We need sets of four working fibre-laser cutting heads on bench stands, for showrooms and training: one for robots, a slim one for 3D parts, a flatbed head with variable spot size, and a high-power flatbed head.
We are a precision machining shop with three-axis machines. Tooling money covers two small, simple moulds.

1. 400 sets a year, at a making cost of at most €26,000 a set.
2. Lasers: 4, 6, 12 and 40 kW, in the order above. The first three take QBH plugs (15.5 mm bore), the last a high-power plug (32 mm bore).
3. Machine faces: four M6 screws each, at 88 × 53, 102 × 162, 112 × 198 and 112 × 102 mm.
4. Each head gets 24 V DC, at most 2 A, through one eight-pole M12 socket, nitrogen at 25 bar and water at 5 bar.
5. Nozzle ceramics: 17.1 mm with M6 on the robot and 3D heads, 32 mm with M11 on the flatbed heads.
6. The robot head follows the sheet by itself over ±13 mm at 130 mm/s. It must not drop without power, and must give way in a collision and report it. Focus is set by hand over 8 mm.
7. The 3D head shifts its focus by 35 mm under power. Its last 60 mm fits inside 36 mm diameter.
8. The variable head images the fibre at 1.4 to 3.5 times.
9. The high-power head shifts its focus by 80 mm under power.
10. Powered lenses cross their range in 0.4 s and hold position at 5 g along the beam.
11. Dust stays out of the optics. The lowest protective window is changed on the machine with at most one hand tool.
12. Mass: robot and 3D heads at most 8 kg each, flatbed heads 10.5 kg each.
13. The set stands within 1050 × 380 × 780 mm (width, depth, height), each head on its own stand, nozzle tips at least 150 mm above the bench.

---

## What 25 bar and 5 g ask for

Gas sets the largest static load. Under a flatbed head's window the sealed circle is 56 mm across, so 2.5 N/mm² pushes the joint apart with 2.5·π/4·56² = 6.2 kN. Four M4 screws carry 1.54 kN each, or 1540/8.78 = 175 MPa on the thread's stress area. That suits long steel screws through the whole lower stack. Their preload must stay above 1.54 kN each; what the phenolic sheet loses of it by creep is to be worked out.

The lowest windows see the same pressure. A 37 × 7 mm fused-silica disc on a 34.6 mm opening would be bent with about 1.19·2.5·(17.3/7)² = 18 MPa. A 30 × 5 mm disc in the two smaller heads would see about 23 MPa. Fused silica breaks at about 50 MPa, and a pressure window is usually given a factor of four, so 12.5 MPa. The discs are therefore 9 and 7 mm thick, which brings them to 11 and 12 MPa. Their drawers are 14 and 12 mm high, and the robot head's slide is 100 mm long, which leaves 1.9 mm above its slot.

A lens carriage weighs about 0.14 kg, or 0.15 kg with a 50 mm lens. At 5 g plus its own weight it needs 0.14·9.81·6 = 8.2 N, or 8.8 N.

## Which glass moves, and what moves it

| Choice | Option | At the brief's limit | Verdict |
|---|---|---|---|
| Lens drive | 2 mm lead screw | 60 mm in 0.4 s is 4500 rpm | too fast for a low-cost stepper; grease near the optics |
| | steel band on a 24 mm drum | 120 rpm | chosen |
| High-power focus | move the focusing lens | 80 mm of travel | makes a long head |
| | move the collimator | 80/(210/100)² = 18 mm | chosen; spot size changes somewhat with focus |
| 3D focus | move the collimator | 35/(200/100)² = 9 mm | spot size changes, and position errors count fourfold |
| | move the focusing lens | 35 mm, one to one | chosen |
| Robot stand-off | band drive | 11.7 N against 47 N of weight and gas | drops |
| | geared ball screw with brake | 90 N rated | chosen |
| Housings | castings | a tool for each, and every seat still machined | exceeds the tooling limit |
| | milled from solid | no tools | chosen |

Variable spot size needs two moving groups, because one lens cannot set spot size and focus independently. Each group travels ±30 mm. With both at their inner ends the holders are still 2 mm apart, so a control error cannot crash them.

## One band drive, four times

A plate carries two size 7 rails, with a flat 42 mm stepper behind it. The plate also separates the motor from the lens chamber. A forked spring-steel band is screwed to the drum and at both ends to the carriage, so there are no gears and no backlash.

- **Long drive:** 140 N·mm on a 12 mm radius gives 11.7 N peak. Three quarters of that, 8.8 N, is the rating against 8.2 N. Speed is 300 mm/s.
- **Short drive:** an 8 mm radius gives 17.5 N peak, 13.1 N rated against 8.8 N, at 200 mm/s.
- **Band:** bending stress is E·t/D. 190,000·0.04/24 = 317 MPa on the long drive; 0.025 mm foil on a 16 mm drum gives 297 MPa.

A magnetic scale closes the loop, and rubber buffers end the travel.

## A robot head that follows, holds and gives way

The slide carries focusing lens, window and nozzle, about 1.6 kg. Its gas arrives through a sliding 4 mm pipe, which pushes down with 2.5·π/4·4² = 31 N. With 16 N of weight that makes 47 N.

A 26 mN·m servo drives a 2 mm ball screw through 24 and 32 teeth: 26·(32/24)·π·0.83 = 90 N, at 150 mm/s. The 60 mN·m brake holds 60·(32/24)·π = 251 N. Two rods run in ball bushes, and an acetal ring about 100 mm lower stops the slide from tilting.

For collisions, four springs of about 300 N pull three balls into conical seats. At rest the head's weight tips it with at most 6.9·9.81·75 mm = 5.1 N·m. The springs resist with 1200 N·28.5 mm = 34.2 N·m about the lower balls and, at the weakest, with 1200 N·16.5 mm = 19.8 N·m about a line through the upper ball and a lower one. An inductive switch sees the plate lift.

At 5 g along the beam the tipping moment grows sixfold to 30.5 N·m, so the springs must together pull with more than 30,500/28.5 = 1070 N. At 130 N each they would let the coupling open at 14.8 N·m. Wire of 2.8 mm on a mean diameter of 15.2 mm, with three working turns out of five, gives 80,000·2.8⁴/(8·15.2³·3) = 58 N/mm. Squeezed by 5.2 mm to their fitted 18.4 mm, the springs pull with 300 N each. The nozzle takes a harder knock for it: pushed toward the machine, its tip gives way at about (34.2 − 5.1)/0.172 = 170 N.

## Shared lower stack, cooled copper

Both flatbed heads use the same centring block, window block, cartridge, insulator and bottom plate. This serves the cost aim: five milled pieces run at 800 a year instead of ten at 400.

The window sits in a drawer. A 15° ramp squeezes its seal as it slides in, so no clamp is needed. The lens above shifts by ±1.5 mm against a spring, with two fine screws at the front. On the robot head the nozzle shifts instead.

Copper apertures under the fibres catch stray light and are water-cooled. The apertures, the 3D head's cooling block, the robot head's lid and the high-power head's receiver base and cooling ring are nickel-plated, so no bare copper faces bare aluminium. A cooling block that is only anodised would need a water circuit of its own.

## Materials and the shapes they ask for

| Pieces | Material | Process | Demand on the shape |
|---|---|---|---|
| Housings, blocks, large covers, stands | aluminium 6061-T6 | milled; stand bars and posts sawn first, stand feet turned first | corner radii for the cutter; sloped faces need an angle plate, so they are kept to front covers, top blocks and seal ramps |
| Barrel, slide, drive frame, lens cells | aluminium 6061-T6 | turned, then milled or drilled | round blanks |
| Barrel lid, cooling ring, receiver base, 3D cooling block | aluminium 6061-T6, nickel | turned or milled | 0.12 mm play for plating in the water jackets |
| Apertures | copper, nickel | turned | stepped seal lands |
| Fibre sockets, sensor inserts | stainless 303 | turned, milled | bores stepped from the ends |
| Focus cell, gas and cross rings | brass C360 | turned | |
| Bands | spring steel 301 | laser-cut foil | flat blank |
| Insulators | phenolic laminate | milled sheet | flat, 1 mm |
| Ball seats | stainless 440C | turned, hardened, ground | open cone |
| Dust caps | TPE | injection moulded | 2 mm crown, parted at the rim; these use both moulds |

Motors, rails, ball screw, lenses, windows, ceramics, seals, sensors and fittings are bought.

## Wires, hoses, assembly and service

Each head has one M12 socket. On the flatbed heads the harnesses enter the front room through open notches with slit seals, so the cover comes off and leaves them plugged in. Gas and water mostly run in drilled ways.

Each driven lens is loaded before its carriage goes onto the plate. The plates then go into the housings, and the stack goes on below and above. The robot's slide, frame and lid go into the barrel as one cartridge. Each head then hangs on its stand by its machine face.

## Verdicts

1. **Cost:** not costed; parts and labour must be priced against €26,000 a set before release. Shared stack, common band drives, small steppers and milling without castings serve it.
2. **Plugs:** met, with 15.5 and 32 mm bores. Running at full laser power is to be tested.
3. **Machine faces:** four M6 screws each, at 88 × 53, 102 × 162, 112 × 198 and 112 × 102 mm, as asked: met.
4. **Supplies:** the robot head draws most, 1.8 A motor limit + 0.1 A brake + about 0.04 A electronics = 1.94 A. That is only 0.06 A inside the limit, so the draw is to be measured. The lowest windows bear 25 bar with 11 and 12 MPa, against 12.5 MPa allowed. Gas and water tightness are to be tested.
5. **Ceramics:** 17.1 mm with M6 and 32 mm with M11, on the heads named: met.
6. **Robot head:** ±15 mm, 150 mm/s and 10 mm of hand focus against ±13, 130 and 8, a brake at five times the load, and a switch that reports a collision: met. Seal friction and acceleration have 90 − 47 = 43 N to share; friction is to be measured. The breakaway force is to be tested.
7. **3D head:** 40 mm of focus against 35; 31.8 mm diameter at 60 mm from the tip against 36: met.
8. **Spot size:** 1.2 to 4 times by estimate; to be tested. Near 1.2 times the focus can hardly be raised.
9. **High-power focus:** 22.5·2.1² = 99 mm against 80: met.
10. **Lens speed and hold:** the longest travel takes 60/300 = 0.2 s plus about 0.3·0.14/(8.8 − 1.4) = 0.006 s of acceleration, against 0.4 s: met. Holding is to be tested. On estimated masses the tightest band drive has 8.8 N, or 8.4 N at its driver's 0.96 A limit, against 8.2 N. The robot head's slide also carries a lens and needs 1.6·9.81·6 + 31 = 125 N, which is above its 90 N rating but below its 148 N peak; how long the motor stands that heat is to be worked out. Band fatigue is to be tested. The robot head's coupling stays shut at 5 g, as it resists with 34.2 N·m against 30.5 N·m, provided each spring gives at least 1070/4 = 268 N; its drawing must demand that.
11. **Dust and window:** every lowest window is a drawer, held by thumb screws or by one socket screw: met. Dust-tightness is to be tested. The robot head's focus is set with the drawer out, which bares the lens: an access that leaves the window in place must still be designed.
12. **Mass:** about 6.9, 6.8, 9.4 and 8.3 kg by estimate, inside the limits; to be weighed. This is over my own budget of 6.1, 5.6, 7.6 and 7.7 kg.
13. **Bench:** 919 × 336 × 689 mm with caps and hoses, against 1050 × 380 × 780; lowest tip at 172 mm against 150: met.

Two further weak spots stay open. The lens drives have no brake, so without current a carriage sinks onto its buffer and must find its reference mark again; the buyer is to be asked whether that will do. Some walls are thin, such as 0.9 mm between the motor and screw pockets in the robot's drive frame; a trial piece must show that they survive milling.

design.py (build123d, millimetres) builds the pieces and their assembly, and ends with product, the parts list, where each made piece names the folder of its shop programs. Its other words: bodies: what moves as one, the first standing still; joins: how the copies of a body hold; joints: a tree, each at 0 in the pose drawn; stops: copies that meet at the end of a range; couples: gears, screws, belts and cables; followers: pushed along until they touch; springs: their two ends; cables: drawn only; order: each copy with the way it comes from, and how far; show: about six seconds of the product at work; yearly: how many are made in a year; spec: the ratings, loads, sizes and flows of such a product; drives: what moves each axis; tools: tool points with their payload. Part 1 of 5:

FILE: design.py
"""Four fibre-laser cutting heads on their show stands, from left to right
the round robot head, the slim 3D head, the zoom head and the high-power head."""

import math
from collections import defaultdict, namedtuple
from contextlib import contextmanager
from functools import cache

from build123d import *


UP, DOWN, FRONT, BACK, LEFT, RIGHT = (0, 0, 1), (0, 0, -1), (0, -1, 0), (0, 1, 0), (-1, 0, 0), (1, 0, 0)
HERE = Location()
CENTRE = [(0, 0)]
ON_FLOOR = (Align.CENTER, Align.CENTER, Align.MIN)

# ---------------------------------------------------------------- screws, holes and seals

PITCH = {2: 0.4, 3: 0.5, 4: 0.7, 5: 0.8, 6: 1, 8: 1.25}  # ISO 261, coarse
HEAD = {2: 3.8, 3: 5.5, 4: 7, 5: 8.5, 6: 10, 8: 13}  # ISO 4762
KEY = {2: 1.5, 3: 2.5, 4: 3, 5: 4, 6: 5, 8: 6}
SET_KEY = {3: 1.5, 4: 2, 5: 2.5, 6: 3, 8: 4}  # ISO 4026
CLEAR = {2: 2.4, 3: 3.4, 4: 4.5, 5: 5.5, 6: 6.6, 8: 9}  # ISO 273, medium
COUNTERBORE = {2: 4.3, 3: 6.2, 4: 7.8, 5: 9.5, 6: 11, 8: 14.5}
G18, G18_PITCH = 9.73, 0.907  # pipe thread G1/8
POINT = 0.6  # height of a 118 degree drill point over its radius
SEAM = 0.5  # chamfer on the edges where two blocks meet
LEAD_IN = 0.3
CORD, CORD_DEPTH = 1.5, 1.15  # O-ring cord and the depth of its rebate
LAND, GROOVE = 0.8, 1.9  # inner wall and width of an O-ring groove in a face
RAMP_ANGLE, RAMP = 15, 4  # the lead-in that squeezes a window seal
DOWEL, DOWEL_LENGTH = 4, 10
PIN, PIN_LENGTH = 2.5, 6  # small dowels
BUSH_FLANGE = 1  # of the bushes that insulate a bottom plate from its screws

# A set of equal screws: thread, length, places on the face, depth of the head's seat, and length clamped.
Bolts = namedtuple("Bolts", "d length points sink grip")


def polar(radius, *angles):
    return [(radius * math.cos(math.radians(a)), radius * math.sin(math.radians(a))) for a in angles]


def corners(u, v, mid=0):
    return [(s * u, mid + t * v) for t in (-1, 1) for s in (-1, 1)]


def pairs(*points):
    return [(s * u, v) for u, v in points for s in (-1, 1)]


def mirrored(*points):
    """A whole outline from its right half."""
    return [*points, *[(-u, v) for u, v in reversed(points) if u]]


def in_space(way, level, point):
    """A point (x, y), (x, z) or (y, z) of the face that looks along way and lies at level."""
    k = [abs(c) for c in way].index(1)
    return Vector(*point[:k], level, *point[k:])


def spots(way, level, points, at=HERE):
    """Places on a face, each with its z axis pointing out of the face."""
    return [at * Plane(in_space(way, level, p), z_dir=way).location for p in points]


def radial(radius, z, *angles):
    """Places on a round face, each with its z axis pointing outward."""
    return [Plane((x * radius, y * radius, z), x_dir=UP, z_dir=(x, y, 0)).location for x, y in polar(1, *angles)]


def stages(steps):
    """The diameters, depths and ends of a stepped hole. A tapped or reamed step brings its pilot hole."""
    out = []
    for kind, d, depth, *fine in steps:
        out.append((d, depth, kind == "drill"))
        if kind == "tap":
            pitch = fine[0] if fine else PITCH[d]
            out.append((round(d - pitch + 0.01, 1), depth + 2 * pitch, True))
        if kind in ("ream", "pin"):
            out.append((round(d - 0.2, 1), depth + 0.6, True))
    out.sort(key=lambda s: (-s[0], -s[1]))
    return [s for k, s in enumerate(out) if all(s[1] > wider[1] for wider in out[:k])]


@cache
def hole_shape(steps):
    parts, top = stages(steps), 0
    outline = [(0, 0)]
    for k, (d, depth, pointed) in enumerate(parts):
        outline += [(d / 2, -top), (d / 2, -depth)]
        top = depth + pointed * POINT * (d - (parts[k + 1][0] if k + 1 < len(parts) else 0)) / 2
    if steps[0][0] in ("ream", "bore"):
        outline[1:2] = [(parts[0][0] / 2 + LEAD_IN, 0), (parts[0][0] / 2, -LEAD_IN)]
    return Solid.revolve(Face(Wire.make_polygon([(r, 0, z) for r, z in [*outline, (0, -top)]])), 360, Axis.Z)


def bore(places, *steps):
    """Stepped holes; a step is (kind, diameter, depth), of the kinds drill, flat, tap, ream, bore and pin (reamed, with no lead-in)."""
    with Locations(*places):
        add(hole_shape(steps), mode=Mode.SUBTRACT)


def seat(bolts, places, depth=None):
    """Clearance holes, with their counterbores."""
    sunk = [("flat", COUNTERBORE[bolts.d], bolts.sink)] if bolts.sink else []
    bore(places, *sunk, ("drill", CLEAR[bolts.d], (depth or bolts.sink + bolts.grip) + 0.3))


def seats(bolts, way, level, depth=None, at=HERE):
    seat(bolts, spots(way, level, bolts.points, at), depth)


def insulated_seats(bolts, thick):
    """Seats in an underside, one size up, for screws in insulating bushes."""
    seats(bolts._replace(d=bolts.d + 1, sink=bolts.sink + BUSH_FLANGE), DOWN, 0, thick)


def passages(bolts, way, level, depth, at=HERE):
    bore(spots(way, level, bolts.points, at), ("drill", CLEAR[bolts.d], depth + 0.3))


def thread(bolts, places):
    bore(places, ("tap", bolts.d, round(bolts.length - bolts.grip + 1.5 * PITCH[bolts.d] + 0.04, 1)))


def threads(bolts, way, level, at=HERE):
    thread(bolts, spots(way, level, bolts.points, at))


def dowel_holes(way, level, points):
    bore(spots(way, level, points), ("ream", DOWEL + 0.02, DOWEL_LENGTH / 2 + 0.5))


def pin_seats(places, tight=False, depth=PIN_LENGTH / 2 + 0.3):
    bore(places, ("pin", PIN - 0.02 if tight else PIN + 0.02, depth))


def rebate(ring):
    """The step of a hole that takes an O-ring of this bore."""
    return ("flat", ring + 2 * CORD, CORD_DEPTH)


# ---------------------------------------------------------------- features


def turned(*profile):
    """A turned body from corners (diameter, z); a third number chamfers that corner."""
    outline = []
    for k, (d, z, *broken) in enumerate(profile):
        here = Vector(d / 2, z)
        if broken:
            for other in (profile[k - 1], profile[(k + 1) % len(profile)]):
                outline.append(here + (Vector(other[0] / 2, other[1]) - here).normalized() * broken[0])
        else:
            outline.append(here)
    spin([(p.X, p.Y) for p in outline])


def spin(outline):
    with BuildSketch(Plane.XZ) as section:
        Polygon(*outline, align=None)
    revolve(section.sketch.moved(HERE), Axis.Z)


def rounded(way, level, points, radius):
    wire = Wire.make_polygon([in_space(way, level, p) for p in points])
    face = Face(wire)
    return face.fillet_2d(radius, face.vertices()) if radius else face


def box(u0, v0, u1, v1):
    return [(u0, v0), (u1, v0), (u1, v1), (u0, v1)]


def prism(way, level, points, height, radius=0, mode=Mode.ADD, at=HERE):
    """An outline on a face, drawn out of it."""
    extrude(rounded(way, level, points, radius).moved(at), amount=height, dir=(at * Pos(way)).position - at.position, mode=mode)


def pocket(way, level, points, depth, radius=0, at=HERE):
    """An outline on a face, sunk into it."""
    inward = (at * Pos(-Vector(way))).position - at.position
    extrude(rounded(way, level, points, radius).moved(at), amount=depth, dir=inward, mode=Mode.SUBTRACT)


def around(way, level, room, radius, by):
    """A line that runs round a room's mouth at this distance; a room that is CENTRE is round."""
    if room == CENTRE:
        return Wire.make_circle(radius + by, Plane(in_space(way, level, *room), z_dir=way))
    return rounded(way, level, room, radius).outer_wire().offset_2d(by)


def seal_groove(way, level, room, radius, at=HERE):
    """The groove round a room's mouth that holds an O-ring between two walls."""
    inner, outer = (around(way, level, room, radius, by) for by in (LAND, LAND + GROOVE))
    extrude(Face(outer, [inner]).moved(at), amount=CORD_DEPTH, dir=(at * Pos(-Vector(way))).position - at.position, mode=Mode.SUBTRACT)


def slope(start, way, toward_edge):
    """The plane of a ramp in the face that looks along way; it sinks from start toward the face's edge, which is its -y."""
    return Plane(start, x_dir=Vector(way).cross(Vector(toward_edge)), z_dir=way).location * Rot(RAMP_ANGLE, 0, 0)


def ramp(plane, half, run):
    prism(UP, 0, box(-half, -run - 2, half, 0), (run + 2) * math.tan(math.radians(RAMP_ANGLE)), mode=Mode.SUBTRACT, at=plane)


def facet(a, b, c, both=True):
    """Cuts off what lies outside the plane through three points, and likewise on the left."""
    for s in (1, -1) if both else (1,):
        p, q, r = (Vector(s * x, y, z) for x, y, z in (a, b, c))
        normal = (q - p).cross(r - p)
        outward = normal if normal.X * p.X + normal.Y * p.Y > 0 else -normal
        split(bisect_by=Plane(p, z_dir=outward), keep=Keep.BOTTOM)


def ease(part, *ways, size=SEAM):
    """Chamfers the outline of the outermost face that looks each way."""
    for way in ways:
        chamfer(part.faces().sort_by(Axis((0, 0, 0), way))[-1].outer_wire().edges(), size)


def blend(part, x, heights, radius=5):
    """Rounds the inside corners that run along y, at these heights on both sides."""
    fillet([e for e in part.edges().filter_by(Axis.Y) if abs(abs(e.center().X) - x) < 0.01 and min(abs(e.center().Z - z) for z in heights) < 0.01], radius)


def hexagon(flats):
    return polar(flats / math.sqrt(3), *range(0, 360, 60))


# ---------------------------------------------------------------- standard parts


def make_screw(d, length):
    with BuildPart() as screw:
        turned((0, -length), (d, -length, 0.12 * d), (d, 0), (HEAD[d], 0), (HEAD[d], d, 0.1 * d), (0, d))
        pocket(UP, d, hexagon(KEY[d]), 0.55 * d)
    return screw.part


def make_set_screw(d, length):
    with BuildPart() as screw:
        turned((0, -length), (d, -length, 0.12 * d), (d, 0), (0, 0))
        pocket(UP, 0, hexagon(SET_KEY[d]), 0.5 * d)
    return screw.part


def make_dowel(d, length):
    with BuildPart() as pin:
        turned((0, 0), (d, 0, 0.1 * d), (d, length, 0.1 * d), (0, length))
    return pin.part


def make_band_screw():
    """M2 x 3 with a low head, which passes under the band."""
    with BuildPart() as screw:
        turned((0, -3), (2, -3, 0.2), (2, 0), (3.5, 0), (3.5, 1.2, 0.5), (0, 1.2))
        pocket(UP, 1.2, hexagon(1.3), 0.8)
    return screw.part


def make_shoulder_screw(bolts):
    with BuildPart() as screw:
        turned((0, -bolts.length), (bolts.d, -bolts.length, 0.6), (bolts.d, -bolts.grip), (bolts.d + 1, -bolts.grip), (bolts.d + 1, 0), (10, 0), (10, 4.5, 0.5), (0, 4.5))
        pocket(UP, 4.5, hexagon(3), 2.5)
    return screw.part


def make_tipped_screw(length):
    """M4 set screw with a nylon tip, which ends at the origin."""
    with BuildPart() as screw:
        turned((0, 0), (2.5, 0), (2.5, 2), (4, 2, 0.4), (4, length), (0, length))
        pocket(UP, length, hexagon(SET_KEY[4]), 2)
    return screw.part


def make_pierced_plug(hole):
    """A vent or a feed-through, M5 x 4."""
    with BuildPart() as plug:
        turned((hole, -4), (5, -4, 0.6), (5, 0), (hole, 0))
        pocket(UP, 0, hexagon(2.5), 1.5)
    return plug.part


def make_insulating_bush():
    """Its origin is under the screw's head."""
    with BuildPart() as bush:
        turned((4.1, 0), (4.1, -5), (5.4, -5), (5.4, -BUSH_FLANGE), (9, -BUSH_FLANGE), (9, 0))
    return bush.part


def make_o_ring(inside, cord=CORD):
    with BuildPart() as ring:
        Torus((inside + cord) / 2, cord / 2)
    return ring.part


def make_cover_seal(room, radius):
    """An O-ring as it lies in the groove round a room."""
    path = around(UP, 0, room, radius, LAND + GROOVE / 2)
    with BuildPart() as ring:
        sweep(Face(Wire.make_circle(CORD / 2, Plane(path @ 0, z_dir=path % 0))), path=path)
    return ring.part


def make_ring(inside, outside, height):
    with BuildPart() as ring:
        turned((inside, 0), (outside, 0), (outside, height), (inside, height))
    return ring.part


def make_cable_bush(hole, length):
    return make_ring(0.7 * hole, 1.05 * hole, length)


def make_pad(size, hole=0):
    """A flat piece of rubber; a cable seal is slit and has a hole along y."""
    with BuildPart() as pad:
        Box(*size, align=ON_FLOOR)
        if hole:
            bore(spots(FRONT, -size[1] / 2, [(0, size[2] / 2)]), ("flat", hole, size[1]))
    return pad.part


def make_light_pipe(length, mirror_end=False):
    """Its origin is on its outer end. A mirror end takes in the light of a lamp that lies toward -y."""
    with BuildPart() as pipe:
        turned((0, -length), (LIGHT_PIPE - 0.05, -length), (LIGHT_PIPE - 0.05, 0, 0.2), (0, 0))
        if mirror_end:
            split(bisect_by=Plane((0, 0, LIGHT_PIPE / 2 - length), z_dir=(0, 1, -1)), keep=Keep.BOTTOM)
    return pipe.part


def make_hole_plug(hole, length, head):
    with BuildPart() as plug:
        turned((0, -length), (hole + 0.3, -length, 0.4), (hole + 0.3, 0), (head, 0), (head, 0.8, 0.4), (0, 0.8))
    return plug.part


def make_disc(d, height):
    with BuildPart() as disc:
        turned((0, 0), (d, 0, 0.2), (d, height, 0.2), (0, height))
    return disc.part


def make_ball(d):
    with BuildPart() as ball:
        Sphere(d / 2)
    return ball.part


def make_standoff(d, height):
    with BuildPart() as post:
        prism(UP, 0, hexagon(HEAD[d]), height)
        turned((0, 0), (d, 0), (d, -1.5 * d, 0.3), (0, -1.5 * d))
        with Locations((0, 0, height)):
            Hole(d / 2, min(height - 1, 2.5 * d))
    return post.part


STEM, LEG = 11, 19  # push-in elbow: height and length of the leg for the hose


def make_elbow():
    with BuildPart() as elbow:
        prism(UP, 0, hexagon(8), 3.5)
        turned((0, -4), (5, -4, 0.4), (5, 0), (7, 0), (7, 3.5), (10, 3.5), (10, STEM), (0, STEM))
        with Locations((0, 0, STEM)):
            Sphere(5.3)
        with Locations(Location((0, 0, STEM), (0, 90, 0))):
            Cylinder(4.7, 7, align=ON_FLOOR)
        with Locations(Location((6, 0, STEM), (0, 90, 0))):
            Cylinder(6, LEG - 6, align=ON_FLOOR)
        bore(spots(RIGHT, LEG, [(0, STEM)]), ("flat", 6, 12), ("flat", 2.5, LEG + 1))
        bore(spots(DOWN, -4, CENTRE), ("flat", 2.4, STEM + 4))
    return elbow.part


Fitting = namedtuple("Fitting", "thread shank flats body height hose")
WATER_FITTING, GAS_FITTING = Fitting(5, 4, 10, 10.5, 14, 6), Fitting(G18, 6, 13, 13.5, 22, 8)


def make_fitting(f):
    with BuildPart() as fitting:
        prism(UP, 0, hexagon(f.flats), 5)
        turned((0, -f.shank), (f.thread, -f.shank, 0.4), (f.thread, 0), (f.flats - 1, 0), (f.flats - 1, 5), (f.body, 5), (f.body, f.height, 0.6), (0, f.height))
        bore(spots(UP, f.height, CENTRE), ("flat", f.hose + 1.7, 5), ("flat", f.hose, f.height - 3), ("flat", f.thread / 2 + 0.3, f.height + f.shank))
        with Locations((0, 0, f.height - 4)):  # the groove that keeps the collar
            Cylinder(f.hose / 2 + 1.3, 1.2, mode=Mode.SUBTRACT)
    return fitting.part


def make_fitting_collar(f):
    with BuildPart() as collar:
        turned((f.hose, -4.6), (f.hose + 2.5, -4.6), (f.hose + 2.5, -3.4), (f.hose + 1.6, -3.4), (f.hose + 1.6, 1.2), (f.body + 1.5, 1.2), (f.body + 1.5, 2.8, 0.5), (f.hose, 2.8))
    return collar.part


def make_blanking_plug():
    with BuildPart() as plug:
        turned((0, -14), (8, -14, 0.5), (8, 4), (4.5, 5), (4.5, 22), (8, 23), (8, 25.5, 0.5), (0, 25.5))
    return plug.part


def make_control_socket():
    """M12 A panel socket (IEC 61076-2-101), with M16 x 1.5 in the wall."""
    with BuildPart() as socket:
        prism(UP, 0, hexagon(18), 2.5)
        turned((0, -8), (16, -8, 0.6), (16, 0), (17, 0), (17, 2.5), (15, 2.5), (15, 6, 0.5), (12, 6), (12, -3), (8.4, -3), (8.4, 4), (0, 4))
    return socket.part


def make_control_socket_cap():
    with BuildPart() as cap:
        turned((14.5, 2.5), (19, 2.5), (19, 8.5, 1), (5, 8.5), (5, 12, 0.6), (0, 12), (0, 6), (14.5, 6))
    return cap.part


def make_coax_socket(d, height):
    """BNC or SMA socket with an M6 stud."""
    with BuildPart() as socket:
        prism(UP, 0, hexagon(d + 1.5), 2.5)
        turned((0, -4), (6, -4, 0.4), (6, 0), (d, 0), (d, height, 0.3), (d - 1.6, height), (d - 1.6, 4), (0, 4))
    return socket.part


def make_probe():
    """A stray-light or pressure sensor with an M5 nose."""
    with BuildPart() as probe:
        prism(UP, 0, hexagon(7), 3)
        turned((0, -4), (5, -4, 0.4), (5, 0), (6.5, 0), (6.5, 7, 0.5), (0, 7))
    return probe.part


def make_gas_inlet_plug():
    """A G1/8 hose union with its sealing nut."""
    with BuildPart() as union:
        prism(UP, 0, hexagon(13), 4)
        turned((0, -6), (G18, -6, 0.4), (G18, 0), (12, 0), (12, 4), (10, 4), (10, 6), (12, 6), (12, 11, 1), (0, 11))
        bore(spots(DOWN, -6, CENTRE), ("flat", 6, 14))
    return union.part


def make_proximity_switch(length):
    with BuildPart() as switch:
        turned((0, 0), (5, 0, 0.3), (5, length), (0, length))
    return switch.part


def make_thumb_screw(length):
    with BuildPart() as screw:
        turned((0, -length), (4, -length, 0.5), (4, 0), (7, 0), (7, 10), (9.5, 10), (9.5, 17, 0.8), (0, 17))
    return screw.part


# ---------------------------------------------------------------- show stands

STAND_PITCH = 230
BAR_D, BAR_LENGTH, BAR_Y, BAR_Z, BAR_FLAT = 34.925, 229, 135, 20.5, 13
PLATE_WIDTH, PLATE_Z, PLATE_THICK = 120, 15, 25
PLATE_TOP = PLATE_Z + PLATE_THICK
PAD_D, PAD_X, PAD_SINK = 12, 85, 1.3
FOOT_D, FOOT_HEIGHT, FOOT_Y, FOOT_SOCKET = 90, 28, 58, 12
POST_D, POST_X, POST_TOP = 28.575, 22, 395
POST_Z = PLATE_TOP + FOOT_HEIGHT - FOOT_SOCKET
ARM_Z, ARM_HEIGHT, ARM_HALF, ARM_SHORT = 350, 45, 30, 8
ADAPTOR = 12
CARD_Y, CARD_LEAN = -117, 14
BAR_BOLTS = Bolts(5, 35, [(25 * k, 0) for k in range(-2, 3)], 8, BAR_D / 2 + BAR_FLAT - 8)
FOOT_BOLTS = Bolts(6, 30, corners(20.5, 27), 9, FOOT_HEIGHT - 9)
POST_BOLTS = Bolts(8, 20, pairs((POST_X, 0)), 8.5, FOOT_HEIGHT - FOOT_SOCKET - 8.5)
ARM_BOLTS = Bolts(6, 35, corners(POST_X, 12, ARM_HEIGHT / 2), 6, POST_D - 6)
ADAPTOR_BOLTS = Bolts(6, 16, corners(16, 13, ARM_HEIGHT / 2), 6.5, ADAPTOR - 6.5)


def make_stand_bar():
    with BuildPart() as bar:
        Cylinder(BAR_D / 2, BAR_LENGTH, rotation=(0, 90, 0))
        pocket(BACK, BAR_D / 2, box(-PLATE_WIDTH / 2 - 0.2, -BAR_D, PLATE_WIDTH / 2 + 0.2, BAR_D), BAR_D / 2 - BAR_FLAT)
        seats(BAR_BOLTS, FRONT, -BAR_D / 2)
        bore(spots(DOWN, -BAR_D / 2, pairs((PAD_X, 0))), ("flat", PAD_D + 0.2, PAD_SINK))
    return bar.part


def make_stand_plate():
    end = BAR_Y - BAR_FLAT
    with BuildPart() as plate:
        Box(PLATE_WIDTH, 2 * end, PLATE_THICK, align=ON_FLOOR)
        ease(plate, UP, size=2)
        for way in (FRONT, BACK):
            threads(BAR_BOLTS, way, way[1] * end, Pos(0, 0, BAR_Z - PLATE_Z))
        threads(FOOT_BOLTS, UP, PLATE_THICK, Pos(0, FOOT_Y))
    return plate.part


def make_stand_foot():
    with BuildPart() as foot:
        turned((0, 0), (FOOT_D, 0, 0.5), (FOOT_D, FOOT_HEIGHT, 1), (0, FOOT_HEIGHT))
        bore(spots(UP, FOOT_HEIGHT, POST_BOLTS.points), ("bore", POST_D + 0.125, FOOT_SOCKET))
        seats(POST_BOLTS, DOWN, 0)
        seats(FOOT_BOLTS, UP, FOOT_HEIGHT)
    return foot.part


def make_stand_post():
    with BuildPart() as post:
        Cylinder(POST_D / 2, POST_TOP - POST_Z, align=ON_FLOOR)
        thread(POST_BOLTS, spots(DOWN, 0, CENTRE))
        seat(ARM_BOLTS, spots(BACK, POST_D / 2, [(0, z + ARM_Z - POST_Z) for x, z in ARM_BOLTS.points if x > 0]))
    return post.part


def make_stand_arm(back):
    """From the posts, at y = 0, forward to the adaptor behind a head whose back lies at y = back."""
    front = back + ADAPTOR - FOOT_Y
    with BuildPart() as arm:
        prism(UP, 0, box(-ARM_HALF, front, ARM_HALF, -ARM_SHORT), ARM_HEIGHT)
        with Locations(*POST_BOLTS.points):
            Cylinder(POST_D / 2, ARM_HEIGHT, align=ON_FLOOR, mode=Mode.SUBTRACT)
        bore(spots(BACK, -POST_D / 2 + 0.5, ARM_BOLTS.points), ("tap", 6, 15))
        threads(ADAPTOR_BOLTS, FRONT, front)
    return arm.part


def make_adaptor(lugs, base, half, reach):
    """A spine with a cross bar behind each pair of lugs. Its origin is level with the arm's underside."""
    at = Pos(0, 0, base - ARM_Z)
    low, high = (z + base - ARM_Z for z in sorted({z for x, z in lugs.points}))
    with BuildPart() as plate:
        prism(BACK, 0, box(-half, min(0, low - 10), half, max(high + 10, ARM_HEIGHT)), ADAPTOR, 4)
        for z in (low, high) if reach > half else ():
            prism(BACK, 0, box(-reach, z - 10, reach, z + 10), ADAPTOR, 4)
        if reach > half:
            blend(plate, half, [z + side for z in (low, high) for side in (-10, 10)], 7)
        seats(ADAPTOR_BOLTS, FRONT, 0)
        if reach > half:
            bore(spots(FRONT, 0, lugs.points, at), ("tap", lugs.d, ADAPTOR + 2))
        else:
            seats(lugs, BACK, ADAPTOR, at=at)
    return plate.part


def make_card_stand():
    lean = math.tan(math.radians(CARD_LEAN))
    with BuildPart() as stand:
        prism(RIGHT, -60, [(0, 0), (55, 0), (55, 2), (4.6 + 2 * lean, 2), (4.6 + 73 * lean, 73), (2.6 + 73 * lean, 73), (2.6 + 3 * lean, 3), (2 + 3 * lean, 3), (2 + 9 * lean, 9), (9 * lean, 9)], 120)
    return stand.part


def make_card():
    lean = math.tan(math.radians(CARD_LEAN))
    with BuildPart() as card:
        prism(RIGHT, -50, [(2.1 + 3 * lean, 3), (2.6 + 3 * lean, 3), (2.6 + 58 * lean, 58), (2.1 + 58 * lean, 58)], 100)
    return card.part


# ---------------------------------------------------------------- lens cells and windows

SMALL, MEDIUM, LARGE = 30, 38.1, 50  # lens diameters
CELL, LIP, RIM, SLEEVE, WAVE, LOCK = 14, 2, 4, 2, 1, 4  # heights: a cell, and what it holds from the bottom up
CELL_PITCH = 0.5
# From fibre to tip: the robot head has f 75 and 100, the slim head f 100 and 200, the high-power head f 100 and 210.
# The zoom head has f 58 and -67 on its drives and f 120 below them, for 1.2 to 4 times.
ON_SLEEVE = ("Focusing lens 38", "Positive zoom lens")  # these lie on their sleeves, curved toward the lip
Window = namedtuple("Window", "d thick")
SMALL_WINDOW, LARGE_WINDOW, UPPER_WINDOW, EXTRA_WINDOW = Window(30, 7), Window(37, 9), Window(25, 4), Window(52, 3)
SEAL_HEIGHT, SHOULDER, SLOT_PLAY = 3, 2, 0.1
DUST_RING = {SMALL_WINDOW: 32, LARGE_WINDOW: 42}  # the O-ring that seals a drawer on the side of the lens


def cell_thread(lens):
    return round(lens) + 2


def cell_bore(lens, top, floor=0):
    """The inside of a lens cell, from its mouth down to its lip: thread, relief, seat, aperture."""
    m, relief = cell_thread(lens), floor + LIP + RIM + 1.5
    return [(m, top, 0.3), (m, relief + 1.3), (m + 0.2, relief + 1.3), (m + 0.2, relief), (lens + 0.1, relief), (lens + 0.1, floor + LIP), (lens - 3, floor + LIP), (lens - 3, floor)]


def make_lens(d, sag):
    """Flat below, curved above. A concave lens has a rim as thick as rim and sleeve together."""
    rim, land = (RIM, 1.6) if sag > 0 else (RIM + SLEEVE, 3)
    with BuildPart() as lens:
        with BuildSketch(Plane.XZ):
            with BuildLine():
                Polyline((0, rim + sag), (0, 0), (d / 2, 0), (d / 2, rim), (d / 2 - land, rim))
                TangentArc((0, rim + sag), (d / 2 - land, rim), tangent=(1, 0))
            make_face()
        revolve(axis=Axis.Z)
    return lens.part


def make_lens_sleeve(lens):
    with BuildPart() as sleeve:
        turned((lens - 3, 0), (lens, 0), (lens, SLEEVE), (lens - 3, SLEEVE))
    return sleeve.part


def make_lock_ring(lens):
    m = cell_thread(lens)
    with BuildPart() as ring:
        turned((lens - 3, 0), (m, 0, 0.4), (m, LOCK, 0.4), (lens - 3, LOCK))
        pocket(UP, LOCK, box(-m, -1.3, m, 1.3), 1)  # for the slotted key
    return ring.part


def drawer_height(window):
    return SHOULDER + window.thick + SEAL_HEIGHT


def window_seat(window, level):
    """The seat of window and seal, from below, and the groove of the dust ring above."""
    bore(spots(DOWN, level, CENTRE), ("bore", window.d + 0.1, window.thick + SEAL_HEIGHT), ("flat", window.d - 2.4, drawer_height(window) + 0.3))
    seal_groove(UP, level + drawer_height(window), CENTRE, (DUST_RING[window] + CORD - GROOVE) / 2 - LAND)


def tongue(half, mouth):
    """The outline of a drawer's tongue or slot, which is rounded by its half width."""
    return box(-half, mouth - 2 * half, half, half)


# ---------------------------------------------------------------- band drives
# A drive's origin is on the beam axis, level with its drum. The holding plate lies toward +y, the lens toward +z.

SLIM_TRAVEL, ZOOM_TRAVEL, POWER_TRAVEL = (-17.5, 22.5), (-30, 30), (-7.5, 15)  # toward the lens end
Drive = namedtuple("Drive", "drum band seat lens lens_z post rail rail_holes travel")
LONG_DRIVE = Drive(24, 0.04, 35, MEDIUM, 31, 44, 100, (-45, -30, 30, 45), ZOOM_TRAVEL)  # the drums bend their bands with about 310 MPa
SHORT_DRIVE = Drive(16, 0.025, 42, LARGE, 12, 25, 70, (-30, 30), POWER_TRAVEL)
HOLDING, RAIL_X, RAIL_HEIGHT, BLOCK_TOP, BLOCK_LENGTH, BLOCK_THREAD = 5, 23, 4.8, 8, 30.8, 2.5  # miniature guide, size 7, long block
CARRIAGE, CARRIAGE_IN, CARRIAGE_HALF, POST_HALF = 4.5, 14.5, 31, 4
RAIL_HALF, RIB, CARRIAGE_LIP = 3.5, (2, 1), (1, 1.5)  # the left rail lies against a rib and its block against a lip; the right pair follows them
CHAMBER_HALF, PLATE_PINS = 32.3, [(37.5, 20), (-37.5, -20)]
BAND_WIDTH, BAND_MID, TONGUE, LANE_GAP, BAND_ROOT, BAND_BRIDGE, BAND_HOLE = 9, 5.5, 3.4, 0.4, 2.6, 7, 2.1
BAND_SLOT = 1.2  # the tongue is pulled tight along this slot, and then clamped
DRUM_WIDTH, SHAFT, SHAFT_FLAT = 10, 5, 2
MOTOR, MOTOR_LENGTH, MOTOR_PILOT = 42, 20, 22  # NEMA 17
BUFFER_D, BUFFER_X, BUFFER_HEIGHT = 4, 29.2, 5
READER_X, READER, READER_FOOT, TAPE = -9.2, (7, 8, 12), (9.5, 5), (0.5, 4)  # the part of a read head that senses, its foot, and the section of its tape
MOTOR_BOLTS = Bolts(3, 5, corners(15.5, 15.5), 3.2, HOLDING - 3.2)
BLOCK_BOLTS = Bolts(2, 4, [(x + u, z) for x in (-RAIL_X, RAIL_X) for u, z in corners(6, 6.5)], 2.2, CARRIAGE - 2.2)
READER_BOLTS = Bolts(2, 8, [(0, -10.5), (0, -15)], 0, READER_FOOT[1])
BAND_BOLT = Bolts(2, 3, CENTRE, 0, 0)
BOARD, DRIVE_BOARD, SENSOR_BOARD, SENSOR_SPACER = 1.6, (64, 36), (38, 17), 1
BOARD_BOLTS = Bolts(3, 5, corners(28.5, 14.5), 0, BOARD)
SENSOR_BOLTS = Bolts(2, 6, pairs((11, -4)), 0, BOARD + SENSOR_SPACER)
LAMPS, LAMP_Y, LIGHT_PIPE = (-16, -5.5, 5.5, 16), -4, 3
# The keyed plugs on the boards: x, y, and height over the board.
DRIVE_PLUGS = {"supply": (-16, 13, 6.6), "link": (1.5, 13, 6.6), "sensor board": (16, 14, 4.1), "encoder": (-17, -14, 4.1), "motor": (-3, -13, 6.6), "input 1": (10, -14, 4.1), "input 2": (19.5, -14, 4.1)}
SENSOR_PLUGS = {"drive board": (14, 5.2, 4.3), "window": (-13.5, 5.2, 4.3), "nozzle": (0, 5.5, 1.3)}


def rail_bolts(drive):
    return Bolts(2, 6, [(x, z) for x in (-RAIL_X, RAIL_X) for z in drive.rail_holes], 2.3, RAIL_HEIGHT - 2.3)


def holder_bolts(drive):
    return Bolts(3, 8, pairs((25, drive.lens_z + CELL / 2)), 2.2, CARRIAGE - 2.2)


def holder_pins(drive):
    return pairs((19, drive.lens_z + CELL / 2))


def reader_at(drive):
    """The end of the read head that lies next to the drum."""
    return Pos(READER_X, 0, -drive.drum / 2 - 0.5)


def reader_wire(drive):
    return READER_X, reader_at(drive).position.Z - READER[1] - READER_FOOT[0] - 3


def tape_ends(drive):
    """The tape lies under the whole read head at both ends of the travel."""
    z = reader_at(drive).position.Z
    return z - READER[1] - drive.travel[1], z - drive.travel[0]


def buffer_points(travel):
    return [(BUFFER_X, end + s * (BLOCK_LENGTH + BUFFER_D) / 2) for end, s in zip(travel, (-1, 1))]


def band_ends(drive):
    return spots(LEFT, drive.drum / 2, [(drive.seat - BAND_MID, s * drive.post) for s in (-1, 1)])


def drive_features(drive, travel, chamber, radius, at, thick=HOLDING):
    """What every holding plate has, whatever its outline."""
    y, side = drive.seat, -RAIL_X - RAIL_HALF
    prism(FRONT, y, box(side - RIB[0], -drive.rail / 2, side, drive.rail / 2), RIB[1], at=at)
    seal_groove(FRONT, y, chamber, radius, at)
    bore(spots(FRONT, y, CENTRE, at), ("bore", MOTOR_PILOT + 0.05, HOLDING + 0.5))
    seats(MOTOR_BOLTS, FRONT, y, at=at)
    bore(spots(FRONT, y, rail_bolts(drive).points, at) + spots(FRONT, y, READER_BOLTS.points, at * reader_at(drive)), ("tap", 2, HOLDING + 0.8))
    bore(spots(FRONT, y, buffer_points(travel), at), ("flat", 3, 4))
    bore(spots(FRONT, y, [reader_wire(drive)], at), ("drill", 5, thick + 0.3))
    pin_seats(spots(FRONT, y, PLATE_PINS, at))


def board_threads(at, depth=5.5):
    bore(spots(UP, 0, BOARD_BOLTS.points, at), ("tap", 3, depth))


def probe_holes(places, depth):
    bore(places, ("tap", 5, 5.5), ("drill", 3, depth))


def make_carriage(drive):
    under, end, low, lip = drive.seat - BLOCK_TOP, drive.post + POST_HALF, tape_ends(drive)[0], CARRIAGE_LIP[0] - CARRIAGE_IN
    with BuildPart() as carriage:
        sides = mirrored((CARRIAGE_HALF, -end + 3), (CARRIAGE_HALF, end - 1), (CARRIAGE_HALF - 3, end + 2))
        prism(FRONT, under, [(0, low), (0, -end), (CARRIAGE_HALF - 3, -end), *sides, (-RAIL_X, low)], CARRIAGE)
        pocket(BACK, under, box(lip, -end - 10, CARRIAGE_IN, end - 3.5), CARRIAGE, 2.4)
        prism(BACK, under, box(-CARRIAGE_IN, -BLOCK_LENGTH / 2, lip, BLOCK_LENGTH / 2), CARRIAGE_LIP[1])
        x = drive.drum / 2 + drive.band
        prism(BACK, under - CARRIAGE, box(x, -end, 18.5, -end + 2 * POST_HALF), CARRIAGE + BLOCK_TOP - 1)  # posts for the band's ends
        prism(BACK, under - CARRIAGE, box(x, end - 2 * POST_HALF, 18.5, end), CARRIAGE + BLOCK_TOP - 1)
        seats(BLOCK_BOLTS, FRONT, under - CARRIAGE)
        seats(holder_bolts(drive), BACK, under)
        pin_seats(spots(FRONT, under - CARRIAGE, holder_pins(drive)), depth=CARRIAGE + 0.3)
        thread(BAND_BOLT, [p * Pos(0, 0, -drive.band) for p in band_ends(drive)])
    return carriage.part


def make_lens_holder(drive):
    foot = drive.seat - BLOCK_TOP - CARRIAGE
    r, blank = foot - 0.5, math.ceil(2 * math.hypot(29, foot)) + 1
    with BuildPart() as holder:
        turned((blank, 0), (blank, CELL), *cell_bore(drive.lens, CELL))
        with BuildSketch() as outline:
            Circle(r)
            Polygon(*mirrored((r * 0.9, 0), (29, foot - 12), (29, foot)), align=None)
            fillet([v for v in outline.vertices() if 0.1 < v.Y < foot - 12.1], 7)
            if drive.lens == MEDIUM:  # a flat for the focus scale
                with Locations((0, -r + 0.4)):
                    Rectangle(20, 2, align=(Align.CENTER, Align.MAX), mode=Mode.SUBTRACT)
        extrude(amount=CELL, mode=Mode.INTERSECT)
        threads(holder_bolts(drive), BACK, foot, Pos(0, 0, -drive.lens_z))
        pin_seats(spots(BACK, foot, holder_pins(drive), Pos(0, 0, -drive.lens_z)), tight=True)
    return holder.part


def make_drum(drive):
    """The band's screw lies toward -x, the set screw toward +y."""
    with BuildPart() as drum:
        turned((SHAFT + 0.02, 0, 0.3), (drive.drum, 0, 0.3), (drive.drum, DRUM_WIDTH, 0.3), (SHAFT + 0.02, DRUM_WIDTH, 0.3))
        reach = (drive.drum - SHAFT) / 2
        bore(radial(drive.drum / 2, DRUM_WIDTH / 2, 180), ("tap", 2, min(reach + 0.8, 4.5)))
        bore(radial(drive.drum / 2, DRUM_WIDTH / 2, 90), ("tap", 3, reach + 1))
    return drum.part


def make_band(drive):
    """The forked steel band as it lies on the drum, whose axis is z: the tongue runs to +y, the two legs to -y."""
    r, end, root = drive.drum / 2, drive.post + POST_HALF, math.degrees(2 * BAND_ROOT / drive.drum)
    leg = (BAND_WIDTH - TONGUE) / 2 - LANE_GAP
    with BuildPart() as band:
        def lane(z, width, start, sweep_by, run=None):
            with BuildSketch(Plane.XZ.rotated((0, 0, start))) as section:
                with Locations((r + drive.band / 2, z)):
                    Rectangle(drive.band, width)
            revolve(section.sketch, Axis.Z, sweep_by)
            if run:
                prism(UP, z - width / 2, box(r, min(run), r + drive.band, max(run)), width)

        lane(0, TONGUE, 180, 180, (0, end))
        for s in (-1, 1):
            lane(s * (BAND_WIDTH - leg) / 2, leg, 0, 180, (-end, 0))
        lane(0, BAND_WIDTH, 180 - root, 2 * root, (-end, BAND_BRIDGE - end))
        with Locations(*spots(RIGHT, r + 1, [(-drive.post, 0)]), *spots(LEFT, -r - 1, CENTRE)):
            Cylinder(BAND_HOLE / 2, 3, mode=Mode.SUBTRACT)
        with BuildSketch(Plane((r, drive.post, 0), x_dir=BACK, z_dir=RIGHT)):
            SlotCenterToCenter(BAND_SLOT, BAND_HOLE)
        extrude(amount=1, both=True, mode=Mode.SUBTRACT)
    return band.part


def rail_section(play):
    side = RAIL_HALF + play
    return mirrored((side, -play), (side, 2.1), (side - 0.6, 2.8), (side - 0.6, 3.3), (side, 3.9), (side, RAIL_HEIGHT + play))


def make_rail(drive):
    with BuildPart() as rail:
        prism(BACK, -drive.rail / 2, rail_section(0), drive.rail)
        bore(spots(UP, RAIL_HEIGHT, [(0, y) for y in range(-45, 46, 15) if abs(y) < drive.rail / 2]), ("flat", 4.2, 2.3), ("flat", 2.4, RAIL_HEIGHT))
    return rail.part


def make_rail_block():
    with BuildPart() as block:
        prism(BACK, -BLOCK_LENGTH / 2, box(-8.5, 1.5, 8.5, BLOCK_TOP), BLOCK_LENGTH)
        prism(BACK, -BLOCK_LENGTH / 2, rail_section(0.05), BLOCK_LENGTH, mode=Mode.SUBTRACT)
        bore(spots(UP, BLOCK_TOP, corners(6, 6.5)), ("flat", 2, BLOCK_THREAD))
    return block.part


def make_lens_motor():
    with BuildPart() as motor:
        prism(DOWN, 0, box(-MOTOR / 2, -MOTOR / 2, MOTOR / 2, MOTOR / 2), MOTOR_LENGTH)
        chamfer(motor.edges().filter_by(Axis.Z), 4)
        Cylinder(MOTOR_PILOT / 2, 2, align=ON_FLOOR)
        bore(spots(UP, 2, CENTRE), ("flat", SHAFT + 0.1, 16))
        bore(spots(UP, 0, MOTOR_BOLTS.points), ("flat", 3, 4.5))
    return motor.part


def make_lens_motor_shaft():
    with BuildPart() as shaft:
        turned((0, -14), (SHAFT, -14), (SHAFT, 15, 0.3), (0, 15))
        prism(UP, 4, box(-3, SHAFT_FLAT, 3, 3), 11, mode=Mode.SUBTRACT)
    return shaft.part


def make_buffer():
    with BuildPart() as buffer:
        turned((0, -3.5), (3.3, -3.5, 0.3), (3.3, 0), (BUFFER_D, 0), (BUFFER_D, BUFFER_HEIGHT, 0.5), (0, BUFFER_HEIGHT))
    return buffer.part


def make_read_head():
    (width, length, height), (foot, foot_height) = READER, READER_FOOT
    with BuildPart() as head:
        prism(UP, 0, box(-width / 2, -length, width / 2, 0), height)
        prism(UP, 0, box(-width / 2, -length - foot, width / 2, -length), foot_height)
        seats(READER_BOLTS, UP, foot_height)
    return head.part


def scale_length(drive):
    low, high = tape_ends(drive)
    return high - low


def make_magnetic_scale(drive):
    with BuildPart() as tape:
        Box(*TAPE, scale_length(drive), align=(Align.MIN, Align.CENTER, Align.MIN))
    return tape.part


def make_board(size, bolts):
    with BuildPart() as board:
        Box(*size, BOARD, align=ON_FLOOR)
        with Locations(*bolts.points):
            Hole((bolts.d + 0.2) / 2)
    return board.part


# ---------------------------------------------------------------- centring

CENTRING, CROSS_RING, CROSS_PIN, CELL_PLAY, PRELOAD_Z = 1.5, 3, 3, 0.15, 10
CELL_ROOM, LENS_LIFT = {SMALL: 27, LARGE: 20}, {SMALL: 12.5, LARGE: 0}  # height of a centring cell's room, and of its lens in it
ADJUSTER, ADJUSTER_PITCH, ADJUSTER_Z = 5, 0.5, 5
PRELOAD_D, PRELOAD_WIRE, PRELOAD_LENGTH, PRELOAD_PLUG = 6, 0.9, 12, 5


def cell_radius(lens):
    return lens / 2 + 10


def cell_room(lens):
    return 2 * cell_radius(lens) + 5


def cell_flat(lens):
    return lens / 2 + 7.5


def cross_pins(lens, angle):
    return polar(lens / 2 + 4.5, angle, angle + 180)


def make_centring_cell(lens):
    d, high = 2 * cell_radius(lens), CELL_ROOM[lens] - CELL_PLAY
    with BuildPart() as cell:
        turned((d, 0, 0.5), (d, high, 0.5), *cell_bore(lens, high, LENS_LIFT[lens])[:-1], (lens - 3, 0))
        for angle in (-45, -135, 90):  # a flat for each screw, and one for the spring
            pocket(UP, high, box(cell_flat(lens), -d, d, d), high, at=Rot(0, 0, angle))
        bore(spots(DOWN, 0, cross_pins(lens, -45)), ("ream", CROSS_PIN - 0.02, 5.5))
    return cell.part


def make_cross_ring(lens):
    with BuildPart() as ring:
        turned((lens - 2, 0), (2 * cell_radius(lens), 0), (2 * cell_radius(lens), CROSS_RING), (lens - 2, CROSS_RING))
        with BuildSketch():
            with PolarLocations(lens / 2 + 4.5, 4, 45):
                SlotCenterToCenter(2 * CENTRING, CROSS_PIN + 0.06)
        extrude(amount=CROSS_RING, mode=Mode.SUBTRACT)
    return ring.part


def make_adjuster(length):
    """Fine screw with a ball end, whose centre is the origin."""
    with BuildPart() as screw:
        Sphere(2)
        turned((0, 0.5), (3.4, 0.5), (ADJUSTER, 2.5), (ADJUSTER, length), (0, length))
        pocket(UP, length, hexagon(2.5), 2.5)
    return screw.part


def centring_room(lens, top, floor, back):
    """The room of cross ring and cell, their two guide pins, and the way of the spring."""
    bore(spots(UP, top, CENTRE), rebate(cell_room(lens)), ("flat", cell_room(lens), top - floor))
    bore(spots(DOWN, 0, cross_pins(lens, 45)), ("ream", CROSS_PIN - 0.02, floor + 1))
    bore(spots(BACK, back, [(0, floor + CROSS_RING + PRELOAD_Z)]), ("tap", 8, back - cell_flat(lens) - PRELOAD_LENGTH + 2), ("drill", 6.8, back - cell_radius(lens)))


# ---------------------------------------------------------------- fibre sockets

NECK_D, NECK, COLLAR_TOP, SOCKET_D, SOCKET_TOP = 46, 19, 37, 38, 52
BAYONET_Z = 39
# A fibre plug's two slots go over the pins of a keyed sleeve and are turned under them. The ring is then screwed home on a wave spring,
# which presses sleeve and plug down on the seat with 60 N. Two sprung contacts bridge the plug's interlock rings, whose loop runs in the fibre's cable.
Lock = namedtuple("Lock", "bore mouth sleeve thread ring")
QBH, HIGH_POWER = Lock(15.5, 21, 32, SOCKET_D, 51), Lock(32, 41, 52, 58, 65)  # the bores take a QBH plug and a high-power plug
SLEEVE_Z, SLEEVE_HEIGHT, LOCK_SPRING, PIN_REACH, KEY_DEPTH = 41, 7, 2, 1.75, 4
BRIDGE_D, BRIDGE_LENGTH, BRIDGE_Z, BRIDGE_PITCH = 8, 10.5, 28, 4
CAP_D, CAP_HEIGHT, CAP_WALL, CAP_GRIP = 55, 36, 2, 0.9
FLANGE, FLANGE_HALF, PILOT_D, PILOT = 4, 29, 34, 3
APERTURE_D, APERTURE, WATER_Z, WATER_ANGLES = 26, 22, 11, (-115, -65)
APERTURE_BORE = 6  # it passes no more light than the first lens takes
JACKET_PLAY = 0.12  # leaves room for the nickel on both walls of a water jacket
FIBRE_Z = APERTURE - PILOT  # the fibre ends here
SOCKET_BOLTS = Bolts(3, 10, corners(23, 23), 0, FLANGE)


def socket_top(lock, z):
    """The ring's thread and the bores of sleeve and plug, for a socket whose ring sits as if its base were at z."""
    m, top, cone = lock.thread, z + SOCKET_TOP - 2, z + SLEEVE_Z - 3
    return [(m - 1.6, z + COLLAR_TOP - 1), (m - 1.6, z + BAYONET_Z), (m, z + BAYONET_Z + 0.8), (m, top, 0.7), (lock.sleeve + 0.06, top, 0.4), (lock.sleeve + 0.06, z + SLEEVE_Z),
            (lock.mouth, z + SLEEVE_Z), (lock.mouth, cone), (lock.bore, cone - POINT * (lock.mouth - lock.bore) / 2)]


def key_point(lock):
    return 0, (lock.mouth + lock.sleeve) / 4


def lock_holes(lock, z, outside):
    """For the sleeve's key, and for the interlock bridge at the back."""
    pin_seats(spots(UP, z + SLEEVE_Z, [key_point(lock)]), tight=True, depth=KEY_DEPTH + 0.3)
    bore(radial(outside / 2, z + BRIDGE_Z, 90), ("drill", BRIDGE_D, (outside - lock.bore) / 2 + 1.5))


def make_bayonet_sleeve(lock):
    with BuildPart() as sleeve:
        turned((lock.mouth + 0.1, 0), (lock.sleeve, 0, 0.4), (lock.sleeve, SLEEVE_HEIGHT, 0.3), (lock.mouth + 0.1, SLEEVE_HEIGHT, 0.5))
        pin_seats(radial(lock.sleeve / 2, SLEEVE_HEIGHT / 2, 0, 180), tight=True, depth=PIN_LENGTH)
        bore(spots(UP, SLEEVE_HEIGHT, [key_point(lock)]), ("drill", PIN + 0.1, SLEEVE_HEIGHT + 0.3))
    return sleeve.part


def make_lock_spring(lock):
    return make_ring(lock.mouth + 2, lock.sleeve - 0.5, LOCK_SPRING)


def make_interlock_bridge():
    """Its origin is on the face from which the two contacts stand out."""
    with BuildPart() as bridge:
        turned((0, 0), (BRIDGE_D - 0.05, 0, 0.3), (BRIDGE_D - 0.05, BRIDGE_LENGTH), (0, BRIDGE_LENGTH))
        with Locations(*pairs((BRIDGE_PITCH / 2, 0))):
            Sphere(1)
    return bridge.part


def make_fibre_socket():
    wide, narrow = APERTURE_D + 0.05, APERTURE_D - LAND_STEP + 0.05
    with BuildPart() as socket:
        turned((PILOT_D - 0.05, -PILOT, 0.4), (PILOT_D - 0.05, 0), (74, 0), (74, FLANGE), (NECK_D, FLANGE), (NECK_D, NECK, 0.3), (SOCKET_D, NECK), (SOCKET_D, COLLAR_TOP - 1), *socket_top(QBH, 0),
               (QBH.bore, FIBRE_Z), (narrow, FIBRE_Z), (narrow, WATER_Z + 3.8), (wide, WATER_Z + 2.6), (wide, -PILOT, 0.6))
        prism(UP, -PILOT, box(-FLANGE_HALF, -FLANGE_HALF, FLANGE_HALF, FLANGE_HALF), SOCKET_TOP + PILOT, mode=Mode.INTERSECT)
        passages(SOCKET_BOLTS, DOWN, 0, FLANGE)
        bore(radial(NECK_D / 2, WATER_Z, *WATER_ANGLES), ("flat", 10, 0.7), ("tap", 5, 6), ("drill", 3, 10.5))
        lock_holes(QBH, 0, SOCKET_D)
    return socket.part


def make_socket_collar(d, height):
    with BuildPart() as collar:
        turned((SOCKET_D + 0.1, 0, 0.3), (d, 0, 0.4), (d, height, 0.4), (SOCKET_D + 0.1, height, 0.3))
        bore(radial(d / 2, 6, -100), ("tap", 4, (d - SOCKET_D) / 2 + 1.5))
    return collar.part


def make_bayonet_ring(lock):
    top, m = SOCKET_TOP - COLLAR_TOP, lock.thread
    with BuildPart() as ring:
        turned((m, 0, 0.5), (lock.ring, 0, 0.5), (lock.ring, top, 1), (lock.mouth + 1, top), (lock.mouth + 1, top - 2), (m + 0.2, top - 2), (m + 0.2, top - 4), (m, top - 4))
    return ring.part


LAND_STEP = 2  # the O-ring that goes in first is this much smaller, so that no cross hole cuts it


def gland(d, z):
    """An O-ring groove in a shaft, from z up."""
    return [(d, z), (d - 2.3, z), (d - 2.3, z + 2), (d, z + 2)]


def make_aperture():
    d, top, water = APERTURE_D, APERTURE_D - LAND_STEP, WATER_Z + PILOT
    with BuildPart() as aperture:
        turned((d, 0, 0.4), *gland(d, water - 7), (d, water - 2.5), (d - 5, water - 2.5), (d - 5, water + 2.5), (top, water + 2.5), *gland(top, water + 4), (top, APERTURE, 0.5),
               (10, APERTURE), (10, APERTURE - 6), (APERTURE_BORE, APERTURE - 6 - POINT * (10 - APERTURE_BORE) / 2), (APERTURE_BORE, 0))
    return aperture.part


COOLER_D, COOLER = 32, 15  # the wide apertures of the robot head and the high-power head


def make_wide_aperture(top):
    d, low, flange = COOLER_D, COOLER_D - LAND_STEP, COOLER + 3
    stem = [(d + 4, flange), (APERTURE_D, flange), (APERTURE_D, top, 0.5)] if top > flange else [(d + 4, top)]
    with BuildPart() as aperture:
        turned((low, 0, 0.4), *gland(low, 2), (low, 5.5), (d - 5, 5.5), (d - 5, 9.5), (d, 9.5), *gland(d, 11), (d, COOLER), (d + 4, COOLER), *stem, (14, top), (14, top - 8), (21, top - 10.1), (21, 0))
    return aperture.part


def cap_inside(seat_d, seat_z, height):
    """The inside of a dust cap: a seat that grips, a step to stop on, and a drafted crown."""
    return [(seat_d + 0.7, 0), (seat_d + 0.3, seat_z - 5), (seat_d - CAP_GRIP, seat_z - 3), (seat_d - CAP_GRIP, seat_z), (seat_d - 1.8, seat_z), (seat_d - 2.3, height - CAP_WALL), (0, height - CAP_WALL)]


def round_crown(cap, inside):
    fillet([e for e in cap.edges().filter_by(GeomType.CIRCLE) if abs(2 * e.radius - inside[-2][0]) < 0.01 and abs(e.center().Z - inside[-2][1]) < 0.01], CAP_WALL / 2)


DUST_CAP_INSIDE = cap_inside(QBH.ring, SOCKET_TOP - COLLAR_TOP - 0.35, CAP_HEIGHT)


def make_dust_cap():
    with BuildPart() as cap:
        turned(*DUST_CAP_INSIDE, (0, CAP_HEIGHT), (CAP_D - 1.2, CAP_HEIGHT, 1), (CAP_D, 0))
        round_crown(cap, DUST_CAP_INSIDE)
    return cap.part


# ---------------------------------------------------------------- nozzle units

Tip = namedtuple("Tip", "nozzle shank ceramic_low ceramic ceramic_z step face nut_z nut_thread nose pin cord")
FLAT_TIP = Tip(28, 11, 28, 32, 10, 17, 22, 15, 36, 16, 12, CORD)  # ceramic 32 x 12, nozzle M11

SLIM_TIP = Tip(10, 6, 13, 17.1, 7, 16, 21.5, 10, 20, 8, 7, 1)  # ceramic 17.1 x 14.5, nozzle M6
NUT_THREAD, CONE_FLANGE, CONTACT_D = 7, 3, 2.2
CONTACT_PIN, LOCATING_PIN = 1.4, 2  # they differ, so that a ceramic fits one way round only


def make_nozzle(tip):
    z, m, mouth = tip.ceramic_z, tip.shank, tip.nozzle / 7
    throat, orifice = (6.5, 2) if m > 6 else (3.4, 1.8)
    with BuildPart() as nozzle:
        turned((orifice, 0), (mouth + 1.2, 0), (tip.nozzle, z - 2), (tip.nozzle, z), (m - 1.4, z), (m - 1.4, z + 1.5), (m, z + 1.5), (m, z + 5, 0.6),
               (throat, z + 5), (throat, 2 + POINT * (throat - orifice) / 2 + 1), (orifice, 3))
    return nozzle.part


def make_ceramic(tip):
    step, top = tip.step - tip.ceramic_z, tip.face - tip.ceramic_z
    with BuildPart() as ceramic:
        turned((tip.shank, 0), (tip.ceramic_low, 0, 0.5), (tip.ceramic_low, step), (tip.ceramic, step), (tip.ceramic, top), (tip.shank, top))
        for y, d in ((-tip.pin, CONTACT_PIN), (tip.pin, LOCATING_PIN)):
            with Locations((0, y, top)):
                Cylinder(d / 2, 2, align=ON_FLOOR)
    return ceramic.part


def make_nozzle_nut(tip):
    m, step, top = tip.nut_thread, tip.step - tip.nut_z, tip.face + NUT_THREAD - tip.nut_z
    relief = tip.face - tip.nut_z - 2.5
    outside = [(m + 5, 0, 1.5), (m + 5, top, 0.6)] if m > 20 else [(15.5, 0), (m + 3, step + 2), (m + 3, top, 0.4)]
    with BuildPart() as nut:
        turned((tip.ceramic_low + 0.3, 0), *outside, (m, top, 0.3), (m, relief + 2), (m + 0.2, relief + 2), (m + 0.2, relief), (tip.ceramic + 0.15, relief), (tip.ceramic + 0.15, step), (tip.ceramic_low + 0.3, step))
    return nut.part


def nose(tip):
    """The lower end of a sensor insert: the bore for the inner cone, the O-ring's rebate, the face, the nut's thread and its relief."""
    m, ring, deep = tip.nut_thread, tip.nose + 2.6 * tip.cord, tip.cord * CORD_DEPTH / CORD
    return [(tip.nose + 0.03, deep), (ring, deep), (ring, 0), (m, 0, 0.7), (m, NUT_THREAD - 0.5), (m - 1.5, NUT_THREAD - 0.5), (m - 1.5, NUT_THREAD + 1.5)]


def drilled_floor(tip, d, z):
    return [(d, z + POINT * (d - tip.nose) / 2), (tip.nose + 0.03, z)]


def pin_holes(tip, side=-1):
    """The contact's socket lies on this side; the locating pin goes into a blind hole opposite."""
    bore(spots(DOWN, 0, [(0, side * tip.pin)]), ("drill", CONTACT_D, 9))
    bore(spots(DOWN, 0, [(0, -side * tip.pin)]), ("drill", LOCATING_PIN + 0.15, 2.5))


def make_inner_cone(tip, length, flange, steps, ring=None):
    """steps: outside and inside diameter, and the height at which each step begins."""
    outside, inside = [(tip.nose, 0, 0.4)], []
    for (od, bore_d, z), (lower, lower_bore, _) in zip(steps[1:], steps):
        outside += [(lower, z), (od, z + (od - lower) / 4)]
        inside = [(bore_d, z + 2 + POINT * (bore_d - lower_bore) / 2), (lower_bore, z + 2)] + inside
    od, bore_d, _ = steps[-1]
    if ring:
        mouth = [(ring + 2 * CORD, length), (ring + 2 * CORD, length - CORD_DEPTH), (bore_d, length - CORD_DEPTH)]
    else:  # on the robot head the gas spreads round a neck, and comes in through the slit over its rim
        neck, rim = ROBOT_MOUTH + 4, ROBOT_PLENUM[1] - GAS_SLIT
        mouth = [(neck, length), (neck, rim), (ROBOT_MOUTH, rim), (ROBOT_MOUTH, length + POINT * (ROBOT_MOUTH - bore_d) / 2), (bore_d, length)]
    with BuildPart() as cone:
        turned(*outside, (od, length - CONE_FLANGE), (flange, length - CONE_FLANGE, 0.3), (flange, length), *mouth, *inside, (steps[0][1], 0))
        if flange == SLIM_CONE_FLANGE:
            bore(spots(UP, length, polar(SLIM_WIRE_R, -45)), ("drill", 2.5, CONE_FLANGE + 0.3))
        if not ring:
            bore(spots(UP, length, [(0, ROBOT_WIRE_R)]), ("drill", 1.3, CONE_FLANGE + 0.3))
    return cone.part


PLENUM = 10  # depth of the gas room under a process window


def make_gas_ring(inside, plenum):
    with BuildPart() as ring:
        turned((inside, 0), (plenum - 0.1, 0), (plenum - 0.1, 2, 0.3), (inside + 6, 2), (inside + 6, PLENUM), (inside, PLENUM))
        bore(radial(inside / 2 + 3, 6, *range(0, 360, 60)), ("drill", 3, 3.6))
    return ring.part


# ---------------------------------------------------------------- what the zoom head and the high-power head share

HALF, REAR, NOSE_Y, NOSE_HALF, SHOULDER_Y = 48, 50, -84, 27, -68
CHIN_Y, CHIN_CORNER, DRAWER_Y = -66, -50, -46
LOWER_OUTLINE = mirrored((NOSE_HALF, CHIN_Y), (HALF, CHIN_CORNER), (HALF, REAR))
CENTRING_BLOCK, WINDOW_BLOCK, INSULATOR, BOTTOM_PLATE, TOP_BLOCK = 30, 27, 1, 18, 28
LOWER_STACK = CENTRING_BLOCK + WINDOW_BLOCK + INSULATOR + BOTTOM_PLATE
BOTTOM_REAR = REAR - INSULATOR  # the insulated bottom plate stands clear of the face that the head is screwed to
EAR_Y, EAR_X, LUG_X, LUG_Y, LUG_Z = 41, 64, 56, 38, 13
CENTRING_FLOOR, ADJUSTER_X, BLUE_CAP_D, BLUE_CAP_SINK, BLUE_CAP_SHANK = 7, 19, 23, 6, 5
FLAT_ADJUSTER, FLAT_ADJUSTER_Z = 23, CENTRING_FLOOR + CROSS_RING + ADJUSTER_Z
GALLERY, GALLERY_RING = (-23, 41), 11  # cutting gas
GAS_INLET, GAS_CROSS = (-39.5, 39), 36.5
DUCT, DUCT_D = (28.5, -38), 7  # wires
# The harnesses enter the room of a front cover through open notches in the face behind it, so the cover comes off and leaves them plugged in.
NOTCH, NOTCH_SEAL, NOTCH_RUN_OUT = (9, 2.5), (10, 5, 3), 7  # the cover squeezes each seal by a sixth
# A room in the window block's right side holds a probe that looks at the process window's rim, and a sensor of the cutting gas's pressure.
WATCH_ROOM, WATCH_FLOOR, WATCH_BAY, WATCH_SEAT = box(-20, 2.5, 6, 24.7), 31, (-27, 13), 43.5
WINDOW_PROBE, GAS_PROBE, WATCH_GASKET, SHEET = (0, 19.5), (-9, 8), (1, 0.8), 1.52  # the gasket's thickness, free and squeezed
WATCH_BOLTS = Bolts(2, 6, [(-23.5, WINDOW_BLOCK / 2), (9.5, WINDOW_BLOCK / 2)], 0, SHEET + WATCH_GASKET[1])
GAUGE_PORT, GRIP_FROM, GRIP_DEPTH, GRIP_Z = (22, 6.5), 18, 4, 6
SIDE_BEVEL, EAR_HOLE = (-70, 30, 16), (56, 45.5)
FLAT_BORE, FLAT_PLENUM, FLAT_TONGUE = 32, 52, 24
EXTRA_SEAT, EXTRA_GLAND = EXTRA_WINDOW.thick + 0.3, 2.2  # an O-ring round its rim holds this window
INSERT_D, INSERT_FLANGE_D, INSERT_FLANGE = 66, 82, 6
SENSOR_AT, SENSOR_FLOOR, LEDGE = (0, -53.5), 6, 10
